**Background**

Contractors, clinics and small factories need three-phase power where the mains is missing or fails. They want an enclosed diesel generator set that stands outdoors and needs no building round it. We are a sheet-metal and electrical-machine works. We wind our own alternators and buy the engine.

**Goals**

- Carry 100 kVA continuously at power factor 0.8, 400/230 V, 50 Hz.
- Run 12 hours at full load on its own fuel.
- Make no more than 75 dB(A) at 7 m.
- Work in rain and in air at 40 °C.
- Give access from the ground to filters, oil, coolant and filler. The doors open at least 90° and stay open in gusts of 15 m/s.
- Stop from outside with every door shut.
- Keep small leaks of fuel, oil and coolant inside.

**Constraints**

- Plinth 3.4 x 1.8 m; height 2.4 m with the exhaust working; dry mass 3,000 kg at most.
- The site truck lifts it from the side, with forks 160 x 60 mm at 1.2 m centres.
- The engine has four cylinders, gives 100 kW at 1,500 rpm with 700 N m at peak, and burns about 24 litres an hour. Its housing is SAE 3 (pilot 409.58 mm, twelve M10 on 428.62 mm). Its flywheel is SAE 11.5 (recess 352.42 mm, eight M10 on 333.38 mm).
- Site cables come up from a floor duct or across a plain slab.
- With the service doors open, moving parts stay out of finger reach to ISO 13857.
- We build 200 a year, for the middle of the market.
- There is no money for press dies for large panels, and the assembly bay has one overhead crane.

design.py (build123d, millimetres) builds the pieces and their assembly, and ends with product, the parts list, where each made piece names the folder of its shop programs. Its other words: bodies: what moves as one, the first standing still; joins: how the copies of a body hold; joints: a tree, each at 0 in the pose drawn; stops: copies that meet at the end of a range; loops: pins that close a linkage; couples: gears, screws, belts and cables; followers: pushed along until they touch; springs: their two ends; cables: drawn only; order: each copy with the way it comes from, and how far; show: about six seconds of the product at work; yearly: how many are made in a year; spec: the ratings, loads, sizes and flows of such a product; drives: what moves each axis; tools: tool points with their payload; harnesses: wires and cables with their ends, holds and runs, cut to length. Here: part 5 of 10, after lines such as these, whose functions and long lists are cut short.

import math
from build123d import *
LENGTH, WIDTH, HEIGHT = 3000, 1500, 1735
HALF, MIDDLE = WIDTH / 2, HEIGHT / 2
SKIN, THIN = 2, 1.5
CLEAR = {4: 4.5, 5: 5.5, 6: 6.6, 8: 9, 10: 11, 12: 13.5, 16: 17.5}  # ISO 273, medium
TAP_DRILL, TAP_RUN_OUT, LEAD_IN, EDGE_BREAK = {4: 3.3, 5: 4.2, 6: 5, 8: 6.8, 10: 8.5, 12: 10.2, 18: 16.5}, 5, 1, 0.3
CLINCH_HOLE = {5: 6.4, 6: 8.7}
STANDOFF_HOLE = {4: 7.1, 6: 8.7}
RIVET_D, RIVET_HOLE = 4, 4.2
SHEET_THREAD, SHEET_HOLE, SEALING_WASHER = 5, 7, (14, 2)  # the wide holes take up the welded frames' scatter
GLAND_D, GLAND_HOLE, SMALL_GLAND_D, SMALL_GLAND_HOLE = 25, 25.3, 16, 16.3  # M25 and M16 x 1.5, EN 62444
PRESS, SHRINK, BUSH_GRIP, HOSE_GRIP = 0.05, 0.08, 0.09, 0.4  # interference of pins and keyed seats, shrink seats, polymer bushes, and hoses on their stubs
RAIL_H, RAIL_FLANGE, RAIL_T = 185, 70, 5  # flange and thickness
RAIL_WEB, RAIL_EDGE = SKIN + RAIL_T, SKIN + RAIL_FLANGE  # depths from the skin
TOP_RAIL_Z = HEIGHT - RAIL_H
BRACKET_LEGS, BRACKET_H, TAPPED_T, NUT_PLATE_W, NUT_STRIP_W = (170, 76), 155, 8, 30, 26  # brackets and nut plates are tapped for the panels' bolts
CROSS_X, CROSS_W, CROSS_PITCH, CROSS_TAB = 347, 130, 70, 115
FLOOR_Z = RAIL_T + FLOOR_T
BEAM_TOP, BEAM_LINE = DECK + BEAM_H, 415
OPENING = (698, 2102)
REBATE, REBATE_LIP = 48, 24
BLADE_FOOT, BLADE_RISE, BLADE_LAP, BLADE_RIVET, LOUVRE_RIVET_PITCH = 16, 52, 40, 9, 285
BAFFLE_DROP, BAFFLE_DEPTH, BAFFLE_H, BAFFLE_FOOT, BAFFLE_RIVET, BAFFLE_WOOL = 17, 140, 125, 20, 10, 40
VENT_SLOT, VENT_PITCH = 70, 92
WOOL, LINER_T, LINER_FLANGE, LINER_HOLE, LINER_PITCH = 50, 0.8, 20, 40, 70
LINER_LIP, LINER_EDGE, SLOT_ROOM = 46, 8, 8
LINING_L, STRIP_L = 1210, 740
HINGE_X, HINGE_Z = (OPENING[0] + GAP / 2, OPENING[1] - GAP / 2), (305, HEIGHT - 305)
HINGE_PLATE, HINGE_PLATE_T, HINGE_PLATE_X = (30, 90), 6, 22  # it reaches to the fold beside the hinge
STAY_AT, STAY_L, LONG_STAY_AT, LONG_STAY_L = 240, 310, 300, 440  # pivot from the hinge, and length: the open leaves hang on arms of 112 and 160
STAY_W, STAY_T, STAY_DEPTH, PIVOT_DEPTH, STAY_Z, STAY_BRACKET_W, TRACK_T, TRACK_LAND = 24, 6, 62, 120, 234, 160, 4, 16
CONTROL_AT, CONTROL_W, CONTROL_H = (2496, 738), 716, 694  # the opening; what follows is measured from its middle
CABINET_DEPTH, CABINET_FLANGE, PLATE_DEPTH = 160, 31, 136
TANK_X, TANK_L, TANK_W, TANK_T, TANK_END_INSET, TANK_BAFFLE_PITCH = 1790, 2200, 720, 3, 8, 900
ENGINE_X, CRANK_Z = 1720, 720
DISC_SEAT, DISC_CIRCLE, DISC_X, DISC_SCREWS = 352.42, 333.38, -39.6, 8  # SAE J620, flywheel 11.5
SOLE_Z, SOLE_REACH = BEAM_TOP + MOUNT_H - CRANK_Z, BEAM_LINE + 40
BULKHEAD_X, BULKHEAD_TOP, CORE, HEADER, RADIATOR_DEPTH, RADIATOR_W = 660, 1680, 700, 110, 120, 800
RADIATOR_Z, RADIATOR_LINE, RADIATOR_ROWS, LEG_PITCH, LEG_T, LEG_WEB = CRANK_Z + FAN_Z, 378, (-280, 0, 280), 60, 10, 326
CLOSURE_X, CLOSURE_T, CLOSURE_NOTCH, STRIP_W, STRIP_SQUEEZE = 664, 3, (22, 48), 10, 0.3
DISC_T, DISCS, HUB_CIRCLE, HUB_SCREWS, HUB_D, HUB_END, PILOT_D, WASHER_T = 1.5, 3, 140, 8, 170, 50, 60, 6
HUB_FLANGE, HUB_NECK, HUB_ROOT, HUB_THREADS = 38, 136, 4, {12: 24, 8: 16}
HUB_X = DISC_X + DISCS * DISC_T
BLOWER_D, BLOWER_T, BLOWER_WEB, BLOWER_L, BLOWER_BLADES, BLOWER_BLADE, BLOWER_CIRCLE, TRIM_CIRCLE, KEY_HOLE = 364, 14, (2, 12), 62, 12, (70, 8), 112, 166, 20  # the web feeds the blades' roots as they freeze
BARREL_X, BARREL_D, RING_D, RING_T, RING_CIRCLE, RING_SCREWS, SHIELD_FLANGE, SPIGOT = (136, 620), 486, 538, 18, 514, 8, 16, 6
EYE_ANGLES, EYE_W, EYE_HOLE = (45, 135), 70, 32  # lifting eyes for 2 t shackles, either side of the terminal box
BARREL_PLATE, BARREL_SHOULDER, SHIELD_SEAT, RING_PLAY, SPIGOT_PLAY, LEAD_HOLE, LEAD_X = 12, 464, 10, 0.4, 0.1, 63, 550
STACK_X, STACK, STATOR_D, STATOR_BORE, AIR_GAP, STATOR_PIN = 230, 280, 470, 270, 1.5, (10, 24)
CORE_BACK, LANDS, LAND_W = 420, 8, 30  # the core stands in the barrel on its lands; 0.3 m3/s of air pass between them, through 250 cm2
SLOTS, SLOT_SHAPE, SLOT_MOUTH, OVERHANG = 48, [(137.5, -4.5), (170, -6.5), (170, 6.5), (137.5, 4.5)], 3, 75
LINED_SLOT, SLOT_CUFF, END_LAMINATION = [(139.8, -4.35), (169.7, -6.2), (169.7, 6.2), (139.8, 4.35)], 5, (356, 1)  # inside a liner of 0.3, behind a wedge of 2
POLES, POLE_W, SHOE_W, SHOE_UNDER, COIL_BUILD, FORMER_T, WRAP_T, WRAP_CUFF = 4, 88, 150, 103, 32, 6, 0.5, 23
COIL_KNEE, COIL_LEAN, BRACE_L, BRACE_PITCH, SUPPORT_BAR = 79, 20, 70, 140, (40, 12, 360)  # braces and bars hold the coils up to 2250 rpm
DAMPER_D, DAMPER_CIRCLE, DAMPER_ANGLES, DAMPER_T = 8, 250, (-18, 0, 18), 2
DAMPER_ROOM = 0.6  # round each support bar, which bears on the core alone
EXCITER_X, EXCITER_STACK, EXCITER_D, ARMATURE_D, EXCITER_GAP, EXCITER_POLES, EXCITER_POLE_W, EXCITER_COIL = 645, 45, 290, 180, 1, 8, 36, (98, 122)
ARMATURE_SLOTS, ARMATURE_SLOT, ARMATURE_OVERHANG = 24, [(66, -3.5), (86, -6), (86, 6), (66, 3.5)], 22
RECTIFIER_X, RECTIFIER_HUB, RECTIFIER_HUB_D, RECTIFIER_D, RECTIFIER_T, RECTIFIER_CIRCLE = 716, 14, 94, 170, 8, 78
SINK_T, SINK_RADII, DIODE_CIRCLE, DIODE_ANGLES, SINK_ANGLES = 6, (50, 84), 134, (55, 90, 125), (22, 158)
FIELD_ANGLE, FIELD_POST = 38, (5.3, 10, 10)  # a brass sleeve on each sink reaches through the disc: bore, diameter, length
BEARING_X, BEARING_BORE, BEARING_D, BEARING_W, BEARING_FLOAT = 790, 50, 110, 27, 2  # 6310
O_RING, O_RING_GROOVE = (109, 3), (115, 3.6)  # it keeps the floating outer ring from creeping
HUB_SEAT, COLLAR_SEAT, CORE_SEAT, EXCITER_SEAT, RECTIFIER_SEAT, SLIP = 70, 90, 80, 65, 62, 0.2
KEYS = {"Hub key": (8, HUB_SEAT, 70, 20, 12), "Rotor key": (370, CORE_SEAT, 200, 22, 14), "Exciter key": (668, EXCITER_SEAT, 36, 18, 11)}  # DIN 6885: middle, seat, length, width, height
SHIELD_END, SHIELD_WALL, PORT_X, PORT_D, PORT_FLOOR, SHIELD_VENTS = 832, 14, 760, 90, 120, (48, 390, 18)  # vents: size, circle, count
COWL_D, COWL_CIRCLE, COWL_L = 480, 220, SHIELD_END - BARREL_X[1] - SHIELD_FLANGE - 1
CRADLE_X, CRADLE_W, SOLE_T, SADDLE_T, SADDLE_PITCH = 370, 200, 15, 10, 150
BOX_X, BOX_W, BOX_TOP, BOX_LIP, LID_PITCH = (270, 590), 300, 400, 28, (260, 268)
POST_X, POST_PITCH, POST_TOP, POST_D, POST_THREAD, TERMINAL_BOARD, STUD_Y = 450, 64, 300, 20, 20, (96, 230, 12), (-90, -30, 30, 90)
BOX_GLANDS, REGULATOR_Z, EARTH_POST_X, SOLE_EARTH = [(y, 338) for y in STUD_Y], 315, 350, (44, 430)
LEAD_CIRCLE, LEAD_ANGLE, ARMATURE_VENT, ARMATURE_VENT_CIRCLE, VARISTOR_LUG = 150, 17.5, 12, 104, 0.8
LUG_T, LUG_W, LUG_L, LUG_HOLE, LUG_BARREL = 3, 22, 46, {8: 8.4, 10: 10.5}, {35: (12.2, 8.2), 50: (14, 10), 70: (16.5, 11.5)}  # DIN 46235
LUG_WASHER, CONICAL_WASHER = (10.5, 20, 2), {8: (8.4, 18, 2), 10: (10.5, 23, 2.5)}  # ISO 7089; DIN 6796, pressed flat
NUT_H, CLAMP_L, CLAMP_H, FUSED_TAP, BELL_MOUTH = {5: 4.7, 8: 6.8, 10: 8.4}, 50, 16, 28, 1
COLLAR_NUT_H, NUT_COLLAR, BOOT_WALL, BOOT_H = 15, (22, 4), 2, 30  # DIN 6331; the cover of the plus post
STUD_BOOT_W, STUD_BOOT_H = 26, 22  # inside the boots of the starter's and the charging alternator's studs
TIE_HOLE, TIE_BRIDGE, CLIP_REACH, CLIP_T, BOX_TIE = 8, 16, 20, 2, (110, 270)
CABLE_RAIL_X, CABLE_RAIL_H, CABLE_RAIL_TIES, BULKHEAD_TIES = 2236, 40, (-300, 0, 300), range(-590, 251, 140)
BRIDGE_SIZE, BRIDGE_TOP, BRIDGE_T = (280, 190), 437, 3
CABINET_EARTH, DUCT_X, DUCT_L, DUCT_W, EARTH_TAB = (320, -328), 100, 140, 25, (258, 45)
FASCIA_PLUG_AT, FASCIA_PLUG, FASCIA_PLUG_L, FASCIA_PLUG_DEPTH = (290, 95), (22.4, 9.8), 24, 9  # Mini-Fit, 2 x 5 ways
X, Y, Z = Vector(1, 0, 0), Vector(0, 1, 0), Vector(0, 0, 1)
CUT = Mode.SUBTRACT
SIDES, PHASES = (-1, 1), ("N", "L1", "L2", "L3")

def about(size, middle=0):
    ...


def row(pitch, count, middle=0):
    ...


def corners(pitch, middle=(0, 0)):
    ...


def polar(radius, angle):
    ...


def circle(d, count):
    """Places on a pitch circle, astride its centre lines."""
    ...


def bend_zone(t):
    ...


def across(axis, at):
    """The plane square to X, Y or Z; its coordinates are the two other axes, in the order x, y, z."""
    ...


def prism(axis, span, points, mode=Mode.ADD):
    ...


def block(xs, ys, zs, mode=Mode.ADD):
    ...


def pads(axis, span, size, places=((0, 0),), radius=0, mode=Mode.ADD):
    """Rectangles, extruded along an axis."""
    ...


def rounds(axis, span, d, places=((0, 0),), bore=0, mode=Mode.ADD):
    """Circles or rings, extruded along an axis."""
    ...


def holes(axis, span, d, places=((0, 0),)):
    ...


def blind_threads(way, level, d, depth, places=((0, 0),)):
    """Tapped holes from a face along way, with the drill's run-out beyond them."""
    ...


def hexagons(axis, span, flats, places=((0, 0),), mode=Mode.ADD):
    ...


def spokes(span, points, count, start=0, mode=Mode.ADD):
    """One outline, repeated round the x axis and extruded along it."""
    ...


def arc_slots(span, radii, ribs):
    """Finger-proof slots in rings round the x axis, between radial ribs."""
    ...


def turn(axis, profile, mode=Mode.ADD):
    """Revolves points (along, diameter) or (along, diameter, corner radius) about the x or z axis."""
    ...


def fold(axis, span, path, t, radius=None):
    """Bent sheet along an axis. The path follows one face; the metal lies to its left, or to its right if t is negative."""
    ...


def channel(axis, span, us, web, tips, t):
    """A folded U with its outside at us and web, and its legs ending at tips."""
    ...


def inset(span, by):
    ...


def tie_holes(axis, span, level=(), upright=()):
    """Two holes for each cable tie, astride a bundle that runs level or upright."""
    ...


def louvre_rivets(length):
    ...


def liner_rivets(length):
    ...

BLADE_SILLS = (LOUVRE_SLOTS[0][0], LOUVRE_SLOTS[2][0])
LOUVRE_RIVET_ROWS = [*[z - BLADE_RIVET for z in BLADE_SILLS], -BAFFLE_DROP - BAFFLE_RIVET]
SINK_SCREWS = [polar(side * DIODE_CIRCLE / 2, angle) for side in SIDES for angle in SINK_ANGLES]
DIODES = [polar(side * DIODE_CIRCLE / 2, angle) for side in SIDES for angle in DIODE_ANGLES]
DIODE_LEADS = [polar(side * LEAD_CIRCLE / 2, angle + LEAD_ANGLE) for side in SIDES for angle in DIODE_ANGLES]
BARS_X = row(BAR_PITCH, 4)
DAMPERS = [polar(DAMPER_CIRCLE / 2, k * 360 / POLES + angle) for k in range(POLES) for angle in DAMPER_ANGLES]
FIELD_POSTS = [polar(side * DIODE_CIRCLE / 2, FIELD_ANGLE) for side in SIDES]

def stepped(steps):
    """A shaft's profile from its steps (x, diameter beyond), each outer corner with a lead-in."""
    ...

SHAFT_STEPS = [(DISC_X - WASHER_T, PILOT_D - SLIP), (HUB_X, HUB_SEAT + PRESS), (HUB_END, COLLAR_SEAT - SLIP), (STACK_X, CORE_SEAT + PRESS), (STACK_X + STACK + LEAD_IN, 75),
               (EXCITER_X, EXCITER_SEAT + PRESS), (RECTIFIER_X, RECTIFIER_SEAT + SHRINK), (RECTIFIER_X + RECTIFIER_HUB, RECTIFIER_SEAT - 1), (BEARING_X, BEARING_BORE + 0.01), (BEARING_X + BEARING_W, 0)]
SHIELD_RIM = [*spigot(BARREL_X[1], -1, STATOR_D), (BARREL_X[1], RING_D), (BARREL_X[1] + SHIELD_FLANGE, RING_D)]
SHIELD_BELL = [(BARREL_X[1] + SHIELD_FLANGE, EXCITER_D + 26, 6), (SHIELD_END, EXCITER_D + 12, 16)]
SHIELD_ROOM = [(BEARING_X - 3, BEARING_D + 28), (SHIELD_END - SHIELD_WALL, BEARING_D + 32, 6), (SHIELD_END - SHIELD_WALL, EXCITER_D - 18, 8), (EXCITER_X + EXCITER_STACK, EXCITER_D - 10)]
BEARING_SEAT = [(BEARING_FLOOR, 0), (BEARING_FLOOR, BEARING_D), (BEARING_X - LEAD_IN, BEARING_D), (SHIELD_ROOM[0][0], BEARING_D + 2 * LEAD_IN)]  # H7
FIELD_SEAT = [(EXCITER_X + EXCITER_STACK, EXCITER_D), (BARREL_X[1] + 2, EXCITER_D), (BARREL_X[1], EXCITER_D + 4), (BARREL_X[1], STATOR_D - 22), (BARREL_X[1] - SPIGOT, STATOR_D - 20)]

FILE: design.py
def make_barrel_ring(thickness=RING_T):
    """Its outer face is turned on the welded frame, in one chucking with the barrel's bore."""
    root, tip = about(2 * EYE_W, RING_D / 2)
    with BuildPart() as ring:
        rounds(X, (0, thickness), RING_D)
        for angle in EYE_ANGLES:
            spokes((0, thickness), [(root, -EYE_W / 2), (tip, -EYE_W / 2, 30), (tip, EYE_W / 2, 30), (root, EYE_W / 2)], 1, angle)
        holes(X, (0, thickness), BARREL_D + RING_PLAY)
        holes(X, (0, thickness), EYE_HOLE, [polar(tip - EYE_W / 2, angle) for angle in EYE_ANGLES])
        holes(X, (0, thickness), 10, circle(RING_CIRCLE, RING_SCREWS))
    return ring.part


def make_saddle():
    foot = SOLE_Z + SOLE_T
    side = [(BEAM_LINE + 20, foot), (BEAM_LINE + 20, foot + 30), (230, -120), (170, -120)]
    with BuildPart() as saddle:
        prism(X, about(SADDLE_T), side + [(-y, z) for y, z in side[::-1]])
        holes(X, about(SADDLE_T), BARREL_D)
    return saddle.part


def make_sole_plate():
    with BuildPart() as sole:
        pads(Z, (0, SOLE_T), (CRADLE_W, 2 * SOLE_REACH), radius=15)
        holes(Z, (0, SOLE_T), CLEAR[16], [(0, side * BEAM_LINE) for side in SIDES])
        holes(Z, (0, SOLE_T), 10, [SOLE_EARTH])
    return sole.part


def stator_pin_holes(x):
    """Drilled through barrel and core together; the pins take the torque of a short circuit."""
    d, length = STATOR_PIN
    for side in SIDES:
        holes(Y, (side * (BARREL_D / 2 - length - 2), side * BARREL_D), d, [(x, 0)])


def make_stator_core():
    with BuildPart() as core:
        rounds(X, (0, STACK), CORE_BACK)
        spokes((0, STACK), [(STATOR_BORE / 2, -LAND_W / 2), (STATOR_D, -LAND_W / 2), (STATOR_D, LAND_W / 2), (STATOR_BORE / 2, LAND_W / 2)], LANDS)
        rounds(X, (0, STACK), STATOR_D + SHRINK, bore=STATOR_BORE, mode=Mode.INTERSECT)
        mouth = [(SLOT_SHAPE[0][0], SLOT_MOUTH / 2), (STATOR_BORE / 2 - 1, SLOT_MOUTH / 2)]
        spokes((0, STACK), SLOT_SHAPE + mouth + [(r, -w) for r, w in mouth[::-1]], SLOTS, mode=CUT)
        stator_pin_holes(STACK / 2)
    return core.part


def make_slot_insulation():
    d, thickness = END_LAMINATION
    with BuildPart() as insulation:
        for start in (-thickness, STACK):
            rounds(X, (start, start + thickness), d, bore=STATOR_BORE + 2)
        spokes((-SLOT_CUFF, STACK + SLOT_CUFF), SLOT_SHAPE, SLOTS)
        spokes((-SLOT_CUFF, STACK + SLOT_CUFF), LINED_SLOT, SLOTS, mode=CUT)
    return insulation.part


def make_stator_winding():
    """Double layer, 2/3 pitch, 10 conductors a slot, two paths: 40 turns a phase give 231 V at 32 mWb a pole; a tap at 15 turns feeds the regulator."""
    with BuildPart() as winding:
        for start in (-OVERHANG, STACK + 8):
            turn(X, [(start, STATOR_BORE + 12, 12), (start, STATOR_BORE + 100, 12), (start + OVERHANG - 8, STATOR_BORE + 100, 12), (start + OVERHANG - 8, STATOR_BORE + 12, 12)])
        spokes((-22, STACK + 22), LINED_SLOT, SLOTS)
    return winding.part


def keyway_top(key):
    _, seat, _, _, height = KEYS[key]
    return seat / 2 + 0.4 * height + 0.2


def keyway(span, key):
    block(span, about(KEYS[key][3]), (0, keyway_top(key)), CUT)


def make_rotor_shaft():
    with BuildPart() as shaft:
        turn(X, stepped(SHAFT_STEPS))
        for x, seat, length, width, height in KEYS.values():
            with BuildSketch(across(Z, seat / 2 - 0.6 * height)):
                with Locations((x, 0)):
                    SlotOverall(length, width)
            extrude(amount=height, mode=CUT)
    return shaft.part


def make_key(length, width, height):
    with BuildPart() as key:
        with BuildSketch():
            SlotOverall(length, width)
        extrude(amount=height)
    return key.part


def make_coupling_hub():
    back = HUB_X + HUB_FLANGE
    with BuildPart() as hub:
        turn(X, [(HUB_X, HUB_SEAT), (HUB_X, HUB_D), (back, HUB_D), (back, HUB_NECK, HUB_ROOT), (HUB_END, HUB_NECK), (HUB_END, HUB_SEAT)])
        ends = hub.faces().sort_by(Axis.X)
        chamfer(ends[0].edges() + ends[-1].edges(), LEAD_IN)
        keyway((HUB_X, HUB_END), "Hub key")
        blind_threads(X, HUB_X, 12, HUB_THREADS[12], circle(HUB_CIRCLE, HUB_SCREWS))
        blind_threads(-X, HUB_END, 8, HUB_THREADS[8], circle(BLOWER_CIRCLE, 4))
    return hub.part


def make_coupling_disc():  # SAE J620, 11.5
    with BuildPart() as disc:
        rounds(X, (0, DISC_T), DISC_SEAT - 0.1, bore=PILOT_D)
        holes(X, (0, DISC_T), CLEAR[10], circle(DISC_CIRCLE, DISC_SCREWS))
        holes(X, (0, DISC_T), CLEAR[12], circle(HUB_CIRCLE, HUB_SCREWS))
    return disc.part


def make_disc_washer():
    with BuildPart() as washer:
        rounds(X, (-WASHER_T, 0), HUB_D, bore=PILOT_D + 0.5)
        holes(X, (-WASHER_T, 0), CLEAR[12], circle(HUB_CIRCLE, HUB_SCREWS))
    return washer.part


def fan_wheel():
    """The web with its radial blades, as cast."""
    back, front = BLOWER_WEB
    with BuildPart(mode=Mode.PRIVATE) as wheel:
        turn(X, [(back, 0), (back, BLOWER_D), (front, BLOWER_D - 1), (front, 0)])
        with BuildSketch(across(X, front)):
            with PolarLocations((BLOWER_D - BLOWER_BLADE[0]) / 2 - 5, BLOWER_BLADES):
                RectangleRounded(*BLOWER_BLADE, 3)
        extrude(amount=BLOWER_L - front, taper=1.5)
        web = wheel.faces().filter_by_position(Axis.X, front - 0.1, front + 0.1)[0]
        fillet([edge for root in web.inner_wires() for edge in root.edges()], 3)
    return wheel.part


def make_shaft_fan():
    with BuildPart() as fan:
        add(fan_wheel())
        turn(X, [(0, 0), (0, HUB_NECK), (BLOWER_WEB[0], HUB_NECK + 6), (BLOWER_WEB[1], HUB_NECK + 4), (BLOWER_T, HUB_NECK), (BLOWER_T, 0)])
        holes(X, (0, BLOWER_T), COLLAR_SEAT)
        holes(X, (0, BLOWER_T), CLEAR[8], circle(BLOWER_CIRCLE, 4))
        holes(X, (0, BLOWER_T), CLEAR[6], circle(TRIM_CIRCLE, 6))  # for the fixture, and for balancing weights
        holes(X, (0, BLOWER_T), KEY_HOLE, circle(DISC_CIRCLE, DISC_SCREWS))  # for the coupling's screws and their key
    return fan.part


def rotor_lamination(span, bore, play=0.1, headroom=0):
    """Each pole has a window for its support bar, with play beside and under the bar, and headroom over it."""
    pole = [(0, POLE_W / 2), (SHOE_UNDER, POLE_W / 2), (SHOE_UNDER, SHOE_W / 2), (STATOR_BORE / 2, SHOE_W / 2)]
    spokes(span, [(r, -w) for r, w in pole] + pole[::-1], POLES)
    half, (under, over) = SUPPORT_BAR[0] / 2 + play, (SHOE_UNDER - play, SHOE_UNDER + SUPPORT_BAR[1] + headroom)
    spokes(span, [(under, -half), (over, -half), (over, half), (under, half)], POLES, mode=CUT)
    rounds(X, span, STATOR_BORE - 2 * AIR_GAP, bore=bore, mode=Mode.INTERSECT)
    holes(X, span, DAMPER_D + 0.1, DAMPERS)


def make_rotor_core():
    with BuildPart() as core:
        rotor_lamination((0, STACK), CORE_SEAT)
        keyway((0, STACK), "Rotor key")
    return core.part


def make_damper_plate():
    """With the bars through the pole shoes, the two plates make the cage that damps hunting and bears unbalanced load."""
    with BuildPart() as plate:
        rotor_lamination(about(DAMPER_T), COLLAR_SEAT + 6, play=DAMPER_ROOM, headroom=DAMPER_ROOM)
    return plate.part


def make_damper_bar():
    with BuildPart() as bar:
        rounds(Z, about(STACK + 4 * DAMPER_T), DAMPER_D)
    return bar.part


def make_support_bar():
    """It lies through a pole's shoe, and stands out over the coil's end turns."""
    width, thickness, length = SUPPORT_BAR
    with BuildPart() as bar:
        pads(X, about(length), (width, thickness))
    return bar.part


def round_pole(build):
    """Size and corner radius of an outline that stands so far off a pole and its formers."""
    return (STACK + 2 * (DAMPER_T + FORMER_T + build), POLE_W + 2 * build), FORMER_T - 1 + build


def make_pole_wrap():
    """Aramid paper round the pole, cuffed out under its shoe."""
    foot = POLE_W / 2 + FORMER_T
    with BuildPart() as wrap:
        for low, build, mode in ((foot, WRAP_T, Mode.ADD), (SHOE_UNDER - WRAP_T, WRAP_CUFF, Mode.ADD), (foot, 0, CUT)):
            size, radius = round_pole(build)
            pads(Z, (low, SHOE_UNDER), size, radius=radius, mode=mode)
    return wrap.part


def make_pole_coil():
    """144 turns at 30 A; it narrows toward the shaft to clear its neighbours, and toward the shoe to leave its tips to the braces."""
    (eye, inside), (size, outside) = round_pole(WRAP_T), round_pole(WRAP_T + COIL_BUILD)
    with BuildPart() as coil:
        with BuildSketch(across(Z, COIL_KNEE)) as plan:
            RectangleRounded(*size, outside)
        extrude(amount=SHOE_UNDER - WRAP_T - COIL_KNEE, taper=COIL_LEAN)
        extrude(plan.sketch, COIL_BUILD - 4, dir=-Z, taper=45)
        pads(Z, (0, SHOE_UNDER), eye, radius=inside, mode=CUT)
    return coil.part


def make_pole_former():
    with BuildPart() as former:
        block((0, FORMER_T), about(POLE_W), (POLE_W / 2 + FORMER_T, SHOE_UNDER))
        fillet(former.edges().filter_by(Axis.Z).group_by(Axis.X)[-1], FORMER_T - 1)
    return former.part


COIL_SIDE = POLE_W / 2 + WRAP_T + COIL_BUILD
BRACE_SEAT = [(COIL_SIDE, COIL_KNEE), (COIL_SIDE - (SHOE_UNDER - COIL_KNEE) * math.tan(math.radians(COIL_LEAN)), SHOE_UNDER), (SHOE_W / 2, SHOE_UNDER)]  # across and along a pole
BRACE_FLANK = [((z - y) / math.sqrt(2), (z + y) / math.sqrt(2)) for y, z in BRACE_SEAT]


def make_coil_brace():
    """A wedge that is driven in from the end between two coils, and lodges under the tips of their pole shoes."""
    with BuildPart() as brace:
        prism(X, about(BRACE_L), BRACE_FLANK + [(-y, z) for y, z in BRACE_FLANK[::-1]])
    return brace.part


def make_armature_core():
    with BuildPart() as core:
        rounds(X, (0, EXCITER_STACK), ARMATURE_D, bore=EXCITER_SEAT)
        mouth = [(ARMATURE_SLOT[1][0], -SLOT_MOUTH / 2), (ARMATURE_D / 2 + 1, -SLOT_MOUTH / 2)]
        spokes((0, EXCITER_STACK), ARMATURE_SLOT[:2] + mouth + [(r, -w) for r, w in mouth[::-1]] + ARMATURE_SLOT[2:], ARMATURE_SLOTS, mode=CUT)
        keyway((0, EXCITER_STACK), "Exciter key")
        holes(X, (0, EXCITER_STACK), ARMATURE_VENT, [polar(ARMATURE_VENT_CIRCLE / 2, 60 * k) for k in range(6)])  # for air and the field leads
    return core.part


def make_armature_winding():
    inside, outside = 2 * ARMATURE_SLOT[0][0] - 12, 2 * ARMATURE_SLOT[1][0] + 3
    with BuildPart() as winding:
        for start in (-ARMATURE_OVERHANG, EXCITER_STACK + 3):
            rounds(X, (start, start + ARMATURE_OVERHANG - 3), outside, bore=inside)
        spokes((-3, EXCITER_STACK + 3), ARMATURE_SLOT, ARMATURE_SLOTS)
    return winding.part


def make_exciter_core():
    with BuildPart() as core:
        rounds(X, (0, EXCITER_STACK), EXCITER_D + SHRINK, bore=EXCITER_D - 34)
        pole = [(80, 26), (EXCITER_COIL[0], 26), (EXCITER_COIL[0], EXCITER_POLE_W / 2), (EXCITER_D / 2 - 10, EXCITER_POLE_W / 2)]
        spokes((0, EXCITER_STACK), [(r, -w) for r, w in pole] + pole[::-1], EXCITER_POLES)
        holes(X, (0, EXCITER_STACK), ARMATURE_D + 2 * EXCITER_GAP)
    return core.part


def make_exciter_coil():
    with BuildPart() as coil:
        pads(Z, EXCITER_COIL, (EXCITER_STACK + 22, EXCITER_POLE_W + 22), radius=11)
        pads(Z, EXCITER_COIL, (EXCITER_STACK, EXCITER_POLE_W), mode=CUT)
    return coil.part


def make_rectifier_hub():
    with BuildPart() as hub:
        rounds(X, (0, RECTIFIER_HUB), RECTIFIER_HUB_D, bore=RECTIFIER_SEAT)
        chamfer(hub.edges().filter_by(GeomType.CIRCLE), LEAD_IN / 2)
        holes(X, (0, RECTIFIER_HUB), 5, circle(RECTIFIER_CIRCLE, 4))
    return hub.part


def make_rectifier_disc():
    with BuildPart() as disc:
        rounds(X, (0, RECTIFIER_T), RECTIFIER_D, bore=RECTIFIER_SEAT)
        holes(X, (0, RECTIFIER_T), CLEAR[5], circle(RECTIFIER_CIRCLE, 4) + SINK_SCREWS + DIODE_LEADS)
        holes(X, (0, RECTIFIER_T), 7, DIODES)
        holes(X, (0, RECTIFIER_T), FIELD_POST[1] + 0.5, FIELD_POSTS)
    return disc.part


def make_diode_sink():
    with BuildPart() as sink:
        rounds(X, (0, SINK_T), 2 * SINK_RADII[1], bore=2 * SINK_RADII[0])
        block((0, SINK_T), about(RECTIFIER_D), (-RECTIFIER_D, 8), CUT)
        holes(X, (0, SINK_T), CLEAR[5], SINK_SCREWS + FIELD_POSTS)
        holes(X, (0, SINK_T), 6, DIODES)
        holes(X, (0, SINK_T), CLEAR[8], DIODE_LEADS)
    return sink.part


def make_diode():
    with BuildPart() as diode:
        rounds(Z, (-10, 0), 6)
        hexagons(Z, (0, 4), 17)
        rounds(Z, (4, 11), 13)
        pads(Z, (11, 20), (6, 1.5))
    return diode.part


def make_bearing_ring(bore, outside):
    with BuildPart() as ring:
        rounds(Z, (0, BEARING_W), outside, bore=bore)
    return ring.part


def make_o_ring(bore, cord):
    with BuildPart() as ring:
        Torus((bore + cord) / 2, cord / 2)
    return ring.part


def make_end_shield():
    face, wall = BARREL_X[1], (SHIELD_END - SHIELD_WALL, SHIELD_END)
    with BuildPart() as shield:
        turn(X, [*SHIELD_RIM, *SHIELD_BELL, (SHIELD_END, 0), *BEARING_SEAT, *SHIELD_ROOM, *FIELD_SEAT])
        holes(X, about(O_RING_GROOVE[1], BEARING_X + BEARING_W / 2), O_RING_GROOVE[0])
        holes(X, (face, face + SHIELD_FLANGE), SHIELD_VENTS[0], circle(*SHIELD_VENTS[1:]))  # cooling air
        holes(X, (face, face + SHIELD_FLANGE), CLEAR[10], circle(RING_CIRCLE, RING_SCREWS))
        for axis in (Y, Z):  # air from the cowl passes the diodes and the exciter; with the cowl off, hand and spanner reach them
            for side in SIDES:
                holes(axis, (side * PORT_FLOOR, side * RING_D), PORT_D, [(PORT_X, 0)])
        holes(X, wall, 8, circle(COWL_CIRCLE, 4))
    return shield.part


def make_cowl_band():
    with BuildPart() as band:
        rounds(X, (-COWL_L, 0), COWL_D, bore=COWL_D - 2 * THIN)
    return band.part


def make_cowl_grille():
    with BuildPart() as grille:
        rounds(X, (0, SKIN), COWL_D)
        holes(X, (0, SKIN), CLEAR[8], circle(COWL_CIRCLE, 4))
        arc_slots((0, SKIN), (EXCITER_D // 2 + 10, COWL_D // 2 - 8), 12)
    return grille.part


def make_terminal_box_side():
    foot = math.sqrt((BARREL_D / 2) ** 2 - (BOX_W / 2 - SKIN) ** 2)
    with BuildPart() as side:
        fold(X, about(BOX_X[1] - BOX_X[0] - 2 * SKIN), [(BOX_W / 2, foot), (BOX_W / 2, BOX_TOP), (BOX_W / 2 - BOX_LIP, BOX_TOP)], SKIN)
        holes(Z, (BOX_TOP - SKIN, BOX_TOP), CLINCH_HOLE[6], [(x, LID_PITCH[1] / 2) for x in about(LID_PITCH[0])])
    return side.part


def make_terminal_box_end(d, places):
    with BuildPart() as end:
        block(about(SKIN), about(BOX_W), (BOX_W / 2 + 14, BOX_TOP))
        fillet(end.edges().filter_by(Axis.X).group_by(Axis.Z)[-1], bend_zone(SKIN))
        holes(X, about(SKIN), BARREL_D)
        holes(X, about(SKIN), d, places)
    return end.part

def make_terminal_box_lid():
    with BuildPart() as lid:
        channel(X, about(BOX_X[1] - BOX_X[0]), about(BOX_W + 2 * SKIN + 1), SKIN, -16, SKIN)
        holes(Z, (0, SKIN), CLEAR[6], corners(LID_PITCH))
    return lid.part


def make_terminal_post():
    with BuildPart() as post:
        rounds(Z, (BARREL_D / 2 - POST_TOP, 0), POST_D)
        blind_threads(-Z, 0, 8, POST_THREAD)
    return post.part


def make_terminal_board():
    with BuildPart() as board:
        pads(Z, (0, TERMINAL_BOARD[2]), TERMINAL_BOARD[:2], radius=8)
        holes(Z, (0, TERMINAL_BOARD[2]), CLEAR[8], [(x, 0) for x in about(POST_PITCH)])
        holes(Z, (0, TERMINAL_BOARD[2]), CLEAR[10], [(0, y) for y in STUD_Y])
    return board.part


# ======== Wiring's hardware
def make_cable_lug(section, stud):  # DIN 46235
    outside, bore = LUG_BARREL[section]
    with BuildPart() as lug:
        pads(Z, (0, LUG_T), (LUG_W + 10, LUG_W), [(5, 0)], 8)
        prism(Y, about(bore), [(13, 0), (13, LUG_T), (20, bore), (20, 0)])
        rounds(X, (19, LUG_L), outside, [(0, outside / 2 + 0.2)])
        holes(X, (LUG_L - BELL_MOUTH, LUG_L), bore, [(0, outside / 2 + 0.2)])  # behind it the barrel is crimped solid on the strands
        holes(Z, (0, LUG_T), LUG_HOLE[stud])
    return lug.part


def make_post_clamp(foot, fused=False):  # EN 50342 post, taper 1 in 9
    with BuildPart() as clamp:
        rounds(Z, (0, CLAMP_H), foot + 9)
        block((-26, 0), about(14), (0, CLAMP_H))
        rounds(X, (0, CLAMP_L), CLAMP_H - 1, [(0, CLAMP_H / 2)])
        block((-26, 0), about(2), (0, CLAMP_H), CUT)
        rounds(Y, about(26), 6, [(-19, CLAMP_H / 2)])  # the bolt that draws it tight
        for side in SIDES:
            hexagons(Y, (side * 7, side * 11), HEX_FLATS[6], [(-19, CLAMP_H / 2)])
        if fused:
            pads(Z, (0, CLAMP_H), (16, FUSED_TAP), [(0, FUSED_TAP - 5)], 3)
            rounds(Z, (CLAMP_H, CLAMP_H + 10), 5, [(0, FUSED_TAP)])
        Cone(foot / 2, (foot - CLAMP_H / 9) / 2, CLAMP_H, align=(Align.CENTER, Align.CENTER, Align.MIN), mode=CUT)
        holes(X, (CLAMP_L - BELL_MOUTH, CLAMP_L), LUG_BARREL[70][1], [(0, CLAMP_H / 2)])
    return clamp.part


def make_post_cover():
    """A soft hood over the plus clamp and its tap; it snaps onto the clamp's barrel."""
    xs, ys, barrel = (-27, CLAMP_L - 2 * BOOT_WALL), (-15, FUSED_TAP + 11), CLAMP_H - 1
    with BuildPart() as cover:
        block((xs[0] - BOOT_WALL, CLAMP_L), inset(ys, -BOOT_WALL), (0, BOOT_H))
        fillet(cover.edges().group_by(Axis.Z)[-1] + cover.edges().filter_by(Axis.Z), BOOT_WALL)
        block(xs, ys, (0, BOOT_H - BOOT_WALL), CUT)
        holes(X, (0, CLAMP_L), barrel, [(0, CLAMP_H / 2)])
        block((0, CLAMP_L), about(barrel - 1.5), (0, CLAMP_H / 2), CUT)
        block(about(12), (0, CLAMP_L), (0, CLAMP_H + 8), CUT)  # for the tap's wire
    return cover.part


def make_stud_boot(*lugs):
    """A soft hood over a live stud, with a slit sleeve that snaps onto each lug's barrel. lugs: section, height of the palm, and the way it points."""
    with BuildPart() as boot:
        for wall, mode in ((BOOT_WALL, Mode.ADD), (0, CUT)):
            for section, seat, way in lugs:
                barrel, width = LUG_BARREL[section][0], STUD_BOOT_W + 2 * wall
                pads(Z, (0, STUD_BOOT_H + wall), (width + 10 * way.X, width + 10 * way.Y), [(5 * way.X, 5 * way.Y)], 6 + wall, mode)
                rounds(way, (0, LUG_L), barrel + 2 * wall, [(0, seat + barrel / 2 + 0.2)], mode=mode)
        for section, seat, way in lugs:
            pads(way, (0, LUG_L), (LUG_BARREL[section][1], 2 * (seat + BOOT_WALL + 1)), mode=CUT)
        split(bisect_by=Plane.XY)
    return boot.part


def make_loom_clip(grip):
    loop = [(CLIP_REACH, grip / 2 + CLIP_T + 0.2)]
    with BuildPart() as clip:
        pads(Z, (0, CLIP_T), (CLIP_REACH + 12, 16), [(CLIP_REACH / 2 - 2, 0)], 3)
        rounds(Y, about(16), grip + 2 * CLIP_T, loop)
        holes(Y, about(16), grip, loop)
        holes(Z, (0, CLIP_T), LUG_HOLE[8])
    return clip.part


def make_tie_mount():
    with BuildPart() as mount:
        pads(Z, (0, 1.5), (28, 28), radius=2)
        pads(Z, (0, 5), (10, 8))
        pads(Z, (1.5, 3.5), (6, 8), mode=CUT)
    return mount.part


def make_fascia_plug():
    with BuildPart() as plug:
        pads(Z, (0, FASCIA_PLUG_L), [size + 2.4 for size in FASCIA_PLUG])
        pads(Y, (-FASCIA_PLUG_DEPTH, 1.5 - FASCIA_PLUG_DEPTH), (32, FASCIA_PLUG_L), [(0, FASCIA_PLUG_L / 2)], 2)
        pads(Y, (-FASCIA_PLUG_DEPTH, 0), (16, 12), [(0, FASCIA_PLUG_L / 2)])
        pads(Z, (0, 9), FASCIA_PLUG, mode=CUT)
        pads(Z, (1, 9), (1.1, 1.1), [(x, y) for x in row(4.2, 5) for y in about(4.2)])
    return plug.part


def make_wiring_duct():
    with BuildPart() as duct:
        pads(Z, about(DUCT_L), (DUCT_W, DUCT_W), [(0, -DUCT_W / 2)], 1.5)
        pads(Z, about(DUCT_L), (DUCT_W - 3, DUCT_W - 3), [(0, -DUCT_W / 2)], mode=CUT)
        pads(X, about(DUCT_W), (DUCT_W - 8, 4), [(-DUCT_W / 2, z) for z in row(10, DUCT_L // 10 - 1)], mode=CUT)
    return duct.part


def make_earth_tab():
    with BuildPart() as tab:
        rounds(Y, (0, 6), 8)
        block(about(6.3), (5.2, 6), (0, 14))
    return tab.part


def make_lead_bush():
    with BuildPart() as bush:
        turn(Z, [(-14, LEAD_HOLE - 5), (-14, LEAD_HOLE), (0, LEAD_HOLE), (0, LEAD_HOLE + 8), (3, LEAD_HOLE + 8), (3, LEAD_HOLE - 5, 2)])
    return bush.part


def make_varistor():
    """It bridges the two sinks, and spares the diodes the field's surges."""
    reach, rise = polar(DIODE_CIRCLE / 2, SINK_ANGLES[0])
    with BuildPart() as varistor:
        pads(X, (0, VARISTOR_LUG), (11, 2 * rise + 11), [(reach, 0)], 5)
        rounds(X, (0, 7), 24, [(reach, 0)])
        holes(X, (0, VARISTOR_LUG), CLEAR[5], [(reach, z) for z in about(2 * rise)])
    return varistor.part


def make_cable_bridge():
    """It bears the output cables between the cabinet and their free loop to the alternator."""
    tip = CABINET_DEPTH + BRIDGE_SIZE[1]
    with BuildPart() as bridge:
        fold(X, about(BRIDGE_SIZE[0]), [(CABINET_DEPTH, CONTROL_H / 2 - 80), (CABINET_DEPTH, BRIDGE_TOP), (tip, BRIDGE_TOP), (tip, BRIDGE_TOP - 22)], -BRIDGE_T)
        tie_holes(Z, (BRIDGE_TOP - BRIDGE_T, BRIDGE_TOP), upright=[(x, tip - 30) for x in BARS_X])
    return bridge.part


def make_cable_rail():
    with BuildPart() as rail:
        fold(Y, about(TANK_W - 40), [(-25, 0), (0, 0), (0, CABLE_RAIL_H)], SKIN)
        tie_holes(X, (-SKIN, 0), [(y, CABLE_RAIL_H / 2 + 2) for y in CABLE_RAIL_TIES])
    return rail.part


# ======== Standard parts
BUTTON_HEAD = {4: (7.6, 2.2, 2.5), 5: (9.5, 2.75, 3), 6: (10.5, 3.3, 4), 8: (14, 4.4, 5), 10: (17.5, 5.5, 6)}  # ISO 7380: across, high, key
HEX_FLATS = {5: 8, 6: 10, 8: 13, 10: 16, 12: 18, 16: 24}
HEX_HEAD = {8: 5.3, 10: 6.4, 12: 7.5, 16: 10}  # ISO 4017
LOCK_NUT = {5: (4.7, 6.2), 6: (5.2, 7), 8: (6.8, 9.2), 10: (8.4, 11.4)}  # ISO 7040: hexagon, over all


def make_button_screw(d, length, flange=0):
    head, height, key = BUTTON_HEAD[d]
    with BuildPart() as screw:
        with BuildSketch(Plane.XZ):
            with BuildLine():
                Polyline((0.2 * head, height), (0, height), (0, -length), (d / 2, -length), (d / 2, 0), (head / 2, 0), (head / 2, 0.15 * height))
                RadiusArc((0.2 * head, height), (head / 2, 0.15 * height), 0.6 * head)
            make_face()
        revolve(axis=Axis.Z)
        if flange:
            rounds(Z, (0, 0.2 * d), flange)
        hexagons(Z, (0.45 * height, height), key, mode=CUT)
    return screw.part


def make_hex_bolt(d, length):
    with BuildPart() as bolt:
        rounds(Z, (-length, 0), d)
        hexagons(Z, (0, HEX_HEAD[d]), HEX_FLATS[d])
    return bolt.part


def make_flange_bolt(d, length, flange):
    with BuildPart() as bolt:
        turn(Z, [(-length, 0), (-length, d), (0, d), (0, flange), (0.15 * d, flange), (0.3 * d, HEX_FLATS[d] - 1), (0.3 * d, 0)])
        hexagons(Z, (0, d), HEX_FLATS[d])
    return bolt.part


def make_cap_screw(d, length):
    with BuildPart() as screw:
        turn(Z, [(-length, 0), (-length, d), (0, d), (0, HEX_FLATS[d]), (d, HEX_FLATS[d]), (d, 0)])
        hexagons(Z, (0.45 * d, d), HEX_FLATS[d] // 2, mode=CUT)
    return screw.part


def make_terminal_screw(d, length):
    """A cap screw with a captive conical washer, whose underside is z = 0."""
    _, washer, thickness = CONICAL_WASHER[d]
    with BuildPart() as screw:
        add(Pos(0, 0, thickness) * make_cap_screw(d, length))
        rounds(Z, (0, thickness), washer)
    return screw.part


def make_washer_screw(d, length):
    """A button screw with a captive sealing washer, whose underside is z = 0."""
    washer, thickness = SEALING_WASHER
    with BuildPart() as screw:
        add(Pos(0, 0, thickness) * make_button_screw(d, length))
        rounds(Z, (0, thickness), washer)
    return screw.part


def make_tapping_screw():
    with BuildPart() as screw:
        turn(Z, [(-13, 0), (-13, 0.8), (-9.6, 4.2), (0, 4.2), (0, 8), (2, 8), (3.5, 5.2), (3.5, 0)])
    return screw.part


def make_lock_nut(d):
    with BuildPart() as nut:
        hexagons(Z, (0, LOCK_NUT[d][0]), HEX_FLATS[d])
        rounds(Z, LOCK_NUT[d], 0.88 * HEX_FLATS[d])
        holes(Z, (0, LOCK_NUT[d][1]), d)
    return nut.part


def make_nut(d, flats, height):
    with BuildPart() as nut:
        hexagons(Z, (0, height), flats)
        holes(Z, (0, height), d)
    return nut.part


def make_collar_nut():  # DIN 6331
    with BuildPart() as nut:
        rounds(Z, (0, NUT_COLLAR[1]), NUT_COLLAR[0])
        hexagons(Z, (0, COLLAR_NUT_H), HEX_FLATS[10])
        holes(Z, (0, COLLAR_NUT_H), 10)
    return nut.part


def make_washer(bore, d, thickness):
    with BuildPart() as washer:
        rounds(Z, (0, thickness), d, bore=bore)
    return washer.part


def make_weld_nut():
    with BuildPart() as nut:
        rounds(Z, (0, 2), 26.5)
        hexagons(Z, (0, 12.5), HEX_FLATS[10])
        holes(Z, (0, 12.5), 10)
    return nut.part


def make_clinch_nut(d, outside, height):
    with BuildPart() as nut:
        turn(Z, [(-0.9, d), (-0.9, CLINCH_HOLE[d]), (0, CLINCH_HOLE[d]), (0, outside), (height, outside), (height, d)])
    return nut.part


def make_standoff(d, length):
    with BuildPart() as standoff:
        rounds(Z, (0, length), STANDOFF_HOLE[d], bore=d)
    return standoff.part


def make_rivet(grip):
    head = [(0, RIVET_D), (0, 7), (1.6, 5), (2.4, 2), (2.4, 0)]
    with BuildPart() as rivet:
        turn(Z, head + [(-grip - z, d) for z, d in head[::-1]])
    return rivet.part


def make_spring_pin(d, length):
    with BuildPart() as pin:
        rounds(Z, (0, length), d + PRESS, bore=0.6 * d)
    return pin.part


def make_gland(grip, d=GLAND_D):
    with BuildPart() as gland:
        turn(Z, [(-10, 0), (-10, d), (20, d), (20, d + 3), (28, d - 3), (28, 0)])
        hexagons(Z, (0, 5), d + 5)
        hexagons(Z, (10, 20), d + 5)
        holes(Z, (-10, 28), grip)
        holes(Z, (-10, 12), d - 7)
    return gland.part


# ======== Where each copy stands, how it is joined, and in which order it goes in
PLACES, JOINS, BODIES = {}, [], {"frame": []}
JOINTS, STOPS, LOOPS = [], [], []
HARNESSES, TERMINALS, GRIPS, WIRED_AFTER = [], {}, {}, {}

NEAR = Pos(0, -HALF, 0)
TURNED_OVER = Pos(0, 0, HEIGHT) * Rot(180, 0, 0)
FAR = TURNED_OVER * NEAR  # the far side takes the near side's doors and radiator panel, turned over
BACK = Pos(LENGTH, HALF, 0) * Rot(0, 0, 180)
RADIATOR_END, CONTROL_END = Rot(0, 0, -90), Pos(LENGTH, 0, 0) * Rot(0, 0, 90)
CONTROL = NEAR * Pos(CONTROL_AT[0], 0, CONTROL_AT[1])
ENGINE, COOLING = Pos(ENGINE_X, 0, CRANK_Z), Pos(BULKHEAD_X, 0, RADIATOR_Z)
HERE, OTHER_HAND = Location(), Rot(0, 180, 0)


def aim(point, way, x_dir=None):
    return Plane(origin=point, x_dir=x_dir, z_dir=way).location


def on(axis, level, places):
    """Places (u, v) on the plane square to an axis, as points."""
    return [across(axis, level).from_local_coords(tuple(p)) for p in places]


def aimed(way, level, places):
    return [aim(point, way) for point in on(way, level, places)]


def numbers(vector):
    return [round(v, 4) for v in vector]


class Group:
    """A sub-assembly, laid out in a frame of its own."""

    def __init__(self, name, frame=HERE, body=None):
        self.name, self.frame, self.body, self.steps = name, frame, body, []

    def point(self, *point):
        return numbers((self.frame * Pos(*point)).position)

    def direction(self, way):
        return numbers((self.frame * Pos(way)).position - self.frame.position)

    def step(self, copies, way):
        """way: the move out of its place, several moves, a word for what is formed in place, or None to go in with the last step."""
        if way is None:
            self.steps[-1]["put"] += copies
        elif isinstance(way, str):
            self.steps.append({"put": list(copies), "in_place": way})
        elif isinstance(way, list):
            self.steps.append({"put": list(copies), "path": [self.direction(move) for move in way]})
        else:
            self.steps.append({"put": list(copies), "from": self.direction(way.normalized()), "travel": round(way.length)})

    def put(self, piece, places=HERE, way=Z * 100, body=None, **joins):
        known = PLACES.setdefault(piece, [])
        places = places if isinstance(places, list) else [places]
        copies = [f"{piece}-{len(known) + k + 1}" for k in range(len(places))]
        known += [self.frame * place for place in places]
        if body or self.body:
            BODIES.setdefault(body or self.body, []).extend(copies)
        JOINS.extend([copy, other, kind] for kind, others in joins.items() for other in others for copy in copies)
        self.step(copies, way)
        return copies

    def take(self, group, way):
        steps = [{"put": group.steps[0]["put"]}, *group.steps[1:]]
        if self.steps:
            self.steps.append({"group": group.name, "steps": steps})
            self.step([f"@{group.name}"], way)
        else:
            self.steps += steps

    def screw(self, piece, way, level, places, grip=None, nut="Lock nut", body=None, onward=(), nut_onward=()):
        """Screws whose heads stand toward way; with a grip they get nuts behind. onward: the moves that follow, once off the thread."""
        d, length = map(int, piece.rpartition("M")[2].split("x"))
        screws = self.put(piece, aimed(way, level, places), [way * (length + 1), *onward], body)
        if grip:
            self.put(f"{nut} M{d}", [aim(p - way * grip, -way) for p in on(way, level, places)], [-way * (length + 1 - grip), *nut_onward], body)
        return screws

    def screw_round(self, piece, way, level, places, **more):
        """A circle of screws round something: the upper half, then the lower."""
        for half in (places[: len(places) // 2], places[len(places) // 2 :]):
            self.screw(piece, way, level, half, **more)

    def weld_nuts(self, host, way, level, places):
        self.put("Weld nut M10", aimed(way, level, places), way * 100, weld=host)

    def put_with_nuts(self, piece, place, strip, z, **joins):
        """A member across the frame, with a nut strip behind each of its two tabs."""
        part = Group(f"{piece.lower()} {len(PLACES.get(piece, [])) + 1}", self.frame * place)
        host = part.put(piece, **joins)
        for side in SIDES:
            part.put(strip, Pos(0, side * (HALF - RAIL_WEB - RAIL_T - TAPPED_T / 2), z), -Y * side * 100, weld=host)
        self.take(part, Y * 100)
        return host[0]

    def terminal(self, name, copy, by, at, out, **more):
        """Names a place at which a harness ends."""
        TERMINALS[name] = {"on": copy[0], "by": by, "at": self.point(*at), "out": self.direction(out), **more, **({"row": self.direction(more["row"])} if "row" in more else {})}

    def lug(self, name, section, stud, at, up, along, upside_down=False):
        place = aim(at, -up if upside_down else up, along)
        lug = self.put(f"Cable lug {section} M{stud}", place, up * 26)
        self.terminal(name, lug, f"ring M{stud}", (place * Pos(LUG_L, 0, LUG_BARREL[section][0] / 2)).position, along, drawn=lug[0])

    def stud_nut(self, seat, up):
        """A conical washer and a nut over the lug that lies on seat."""
        self.put("Conical washer M10", aim(seat + up * LUG_T, up), up * 25)
        self.put("Brass nut M10", aim(seat + up * (LUG_T + CONICAL_WASHER[10][2]), up), up * 25)

    def grip(self, name, copy, at, along, how="by"):
        """Names a place at which a harness is held."""
        GRIPS[name] = {how: copy[0], "at": self.point(*at), "along": self.direction(along)}

    def wire_up(self, stage):
        WIRED_AFTER[stage] = self.steps[-1]["put"][-1]

    def joint(self, name, on_body, at, axis, travel=None, kind="hinge", **more):
        JOINTS.append({"name": name, "type": kind, "on": on_body, "moves": name, "at": self.point(*at), "axis": self.direction(axis), **({"range": [0, travel]} if travel else {}), **more})

    def slot(self, door, stay, at):
        LOOPS.append({"type": "slot", "between": [door, stay], "at": self.point(*at), "axis": [0, 0, 1], "along": [1, 0, 0]})


def stop(joint, at, first, second):
    STOPS.append({"joint": joint, "at": at, "between": [first[0], second[0]]})


def fill_lining(group, skin, place, kind, rivet_pitch, length=LINING_L):
    inward = Plane(place).y_dir
    group.put(f"{kind} wool", place, inward * 200, glue=skin)
    group.put(f"{kind} liner", place * Pos(0, WOOL, 0), inward * 200)
    group.put("Liner rivet", [place * at for at in aimed(Y, WOOL + LINER_T, [(x, z) for x in about(rivet_pitch) for z in liner_rivets(length)])], inward * 10)


def line(group, skin, place, kind, width, length=LINING_L):
    """A lining slab between two spot-welded rails, under a riveted liner."""
    rail = "Liner rail" if length == LINING_L else "Short liner rail"
    group.put(rail, [place * hand * Pos(width / 2 - LINER_FLANGE, 0, 0) for hand in (HERE, OTHER_HAND)], Plane(place).y_dir * 200, weld=skin)
    return lambda: fill_lining(group, skin, place, kind, width - 2 * LINER_EDGE, length)


def hinge_plates(group, skin, x, heights, side, depth=SKIN, piece="Hinge plate"):
    group.put(piece, [Pos(x + side * HINGE_PLATE_X, depth, z) * (HERE if side > 0 else OTHER_HAND) for z in heights], Y * 60, weld=skin)


def louvre(group, kind, face, middle, length, sill):
    group.put(f"{kind} louvre blade", [Pos(middle, face + SKIN, sill + z) for z in BLADE_SILLS], Y * 100)
    place = Pos(middle, face + SKIN, sill - BAFFLE_DROP)
    baffle = group.put(f"{kind} baffle", place, Y * 100)
    group.put("Louvre rivet", aimed(-Y, face, [(middle + x, sill + z) for x in louvre_rivets(length) for z in LOUVRE_RIVET_ROWS]), -Y * 10)
    group.put(f"{kind} baffle wool", place, Z * 140, glue=baffle)


def vent(group, skin, kind, face, middle, sill, rows):
    blades = group.put(f"{kind} blade", [Pos(middle, face + SKIN, sill + k * VENT_PITCH) for k in range(rows)], Y * 150, weld=skin)
    group.put(f"{kind} mesh", Pos(middle, face + SKIN + VENT_SLOT + THIN, sill + rows * VENT_PITCH / 2 - BLADE_FOOT), Y * 100, weld=blades[:: rows - 1])


def glands(group, way, level, places, nut_travel=10):
    """places: by the name of what it grips, the gland and its place."""
    for name, (piece, place) in places.items():
        seat = on(way, level, [place])[0]
        group.grip(name, group.put(piece, aim(seat, way), way * 15), seat + way * 20, way)
        group.put("Small gland nut" if piece == "Small gland" else "Gland nut", aim(seat - way * SKIN, -way), -way * nut_travel)


def put_rail(group, piece, place, hand, **joins):
    part, depth = Group(piece.lower(), place), hand * (RAIL_WEB + TAPPED_T / 2)
    rail = part.put(piece, **joins)
    part.put("Short nut plate", Pos(0, depth, 0), Y * hand * 100, weld=rail)
    part.put("Long nut plate", Pos(LENGTH, depth, 0) * Rot(0, 0, 180), Y * hand * 100, weld=rail)
    group.take(part, Y * 100)
    return rail


def rail_ring(group, z, near, far, end):
    """Two side rails, closed into a ring by cross members, corner brackets and end rails; near is in place already."""
    members = [group.put_with_nuts("Cross member", Pos(x, 0, z), "Cross nut strip", RAIL_H / 2, weld=near) for x in (CROSS_X, LENGTH - CROSS_X)]
    far = put_rail(group, *far, weld=members)
    for corner, hand, out, frame in ((0, HERE, -X, RADIATOR_END), (LENGTH, OTHER_HAND, X, CONTROL_END)):
        group.put("Corner bracket", Pos(corner, -HALF, z + RAIL_H / 2) * hand, out * 200, weld=near)
        group.put("Corner bracket", Pos(corner, HALF, z + RAIL_H / 2) * hand * Rot(180, 0, 0), out * 200, weld=far)
        group.put(end, Pos(0, 0, z) * frame, out * 100, weld=near + far)
    for rail, side in zip((near, far), SIDES):
        frame, hand = (TURNED_OVER, -side) if z else (HERE, side)
        group.put("Rail closure", frame * Pos(CLOSURE_X, hand * (HALF - RAIL_WEB), FLOOR_Z) * Rot(0, 0, 90 + 90 * hand), -Y * side * RAIL_EDGE, weld=rail)
    return far, members


def door_sills(group, with_stays, opposite):
    """The seal's angle on each of two rails, given with their wall's frame, and the stays' brackets on the first."""
    (frame, rail), (other_frame, other_rail) = with_stays, opposite
    way = Plane(frame).z_dir * 100
    group.put("Sill angle", frame * Pos(sum(OPENING) / 2, REBATE, RAIL_H), way, weld=rail)
    group.put("Sill angle", other_frame * Pos(sum(OPENING) / 2, REBATE, TOP_RAIL_Z) * OTHER_HAND, way, weld=other_rail)
    group.put("Stay bracket", [frame * Pos(x, PIVOT_DEPTH, STAY_Z) for x in (HINGE_X[0] + LONG_STAY_AT, HINGE_X[1] - STAY_AT)], Plane(frame).y_dir * 100, weld=rail)
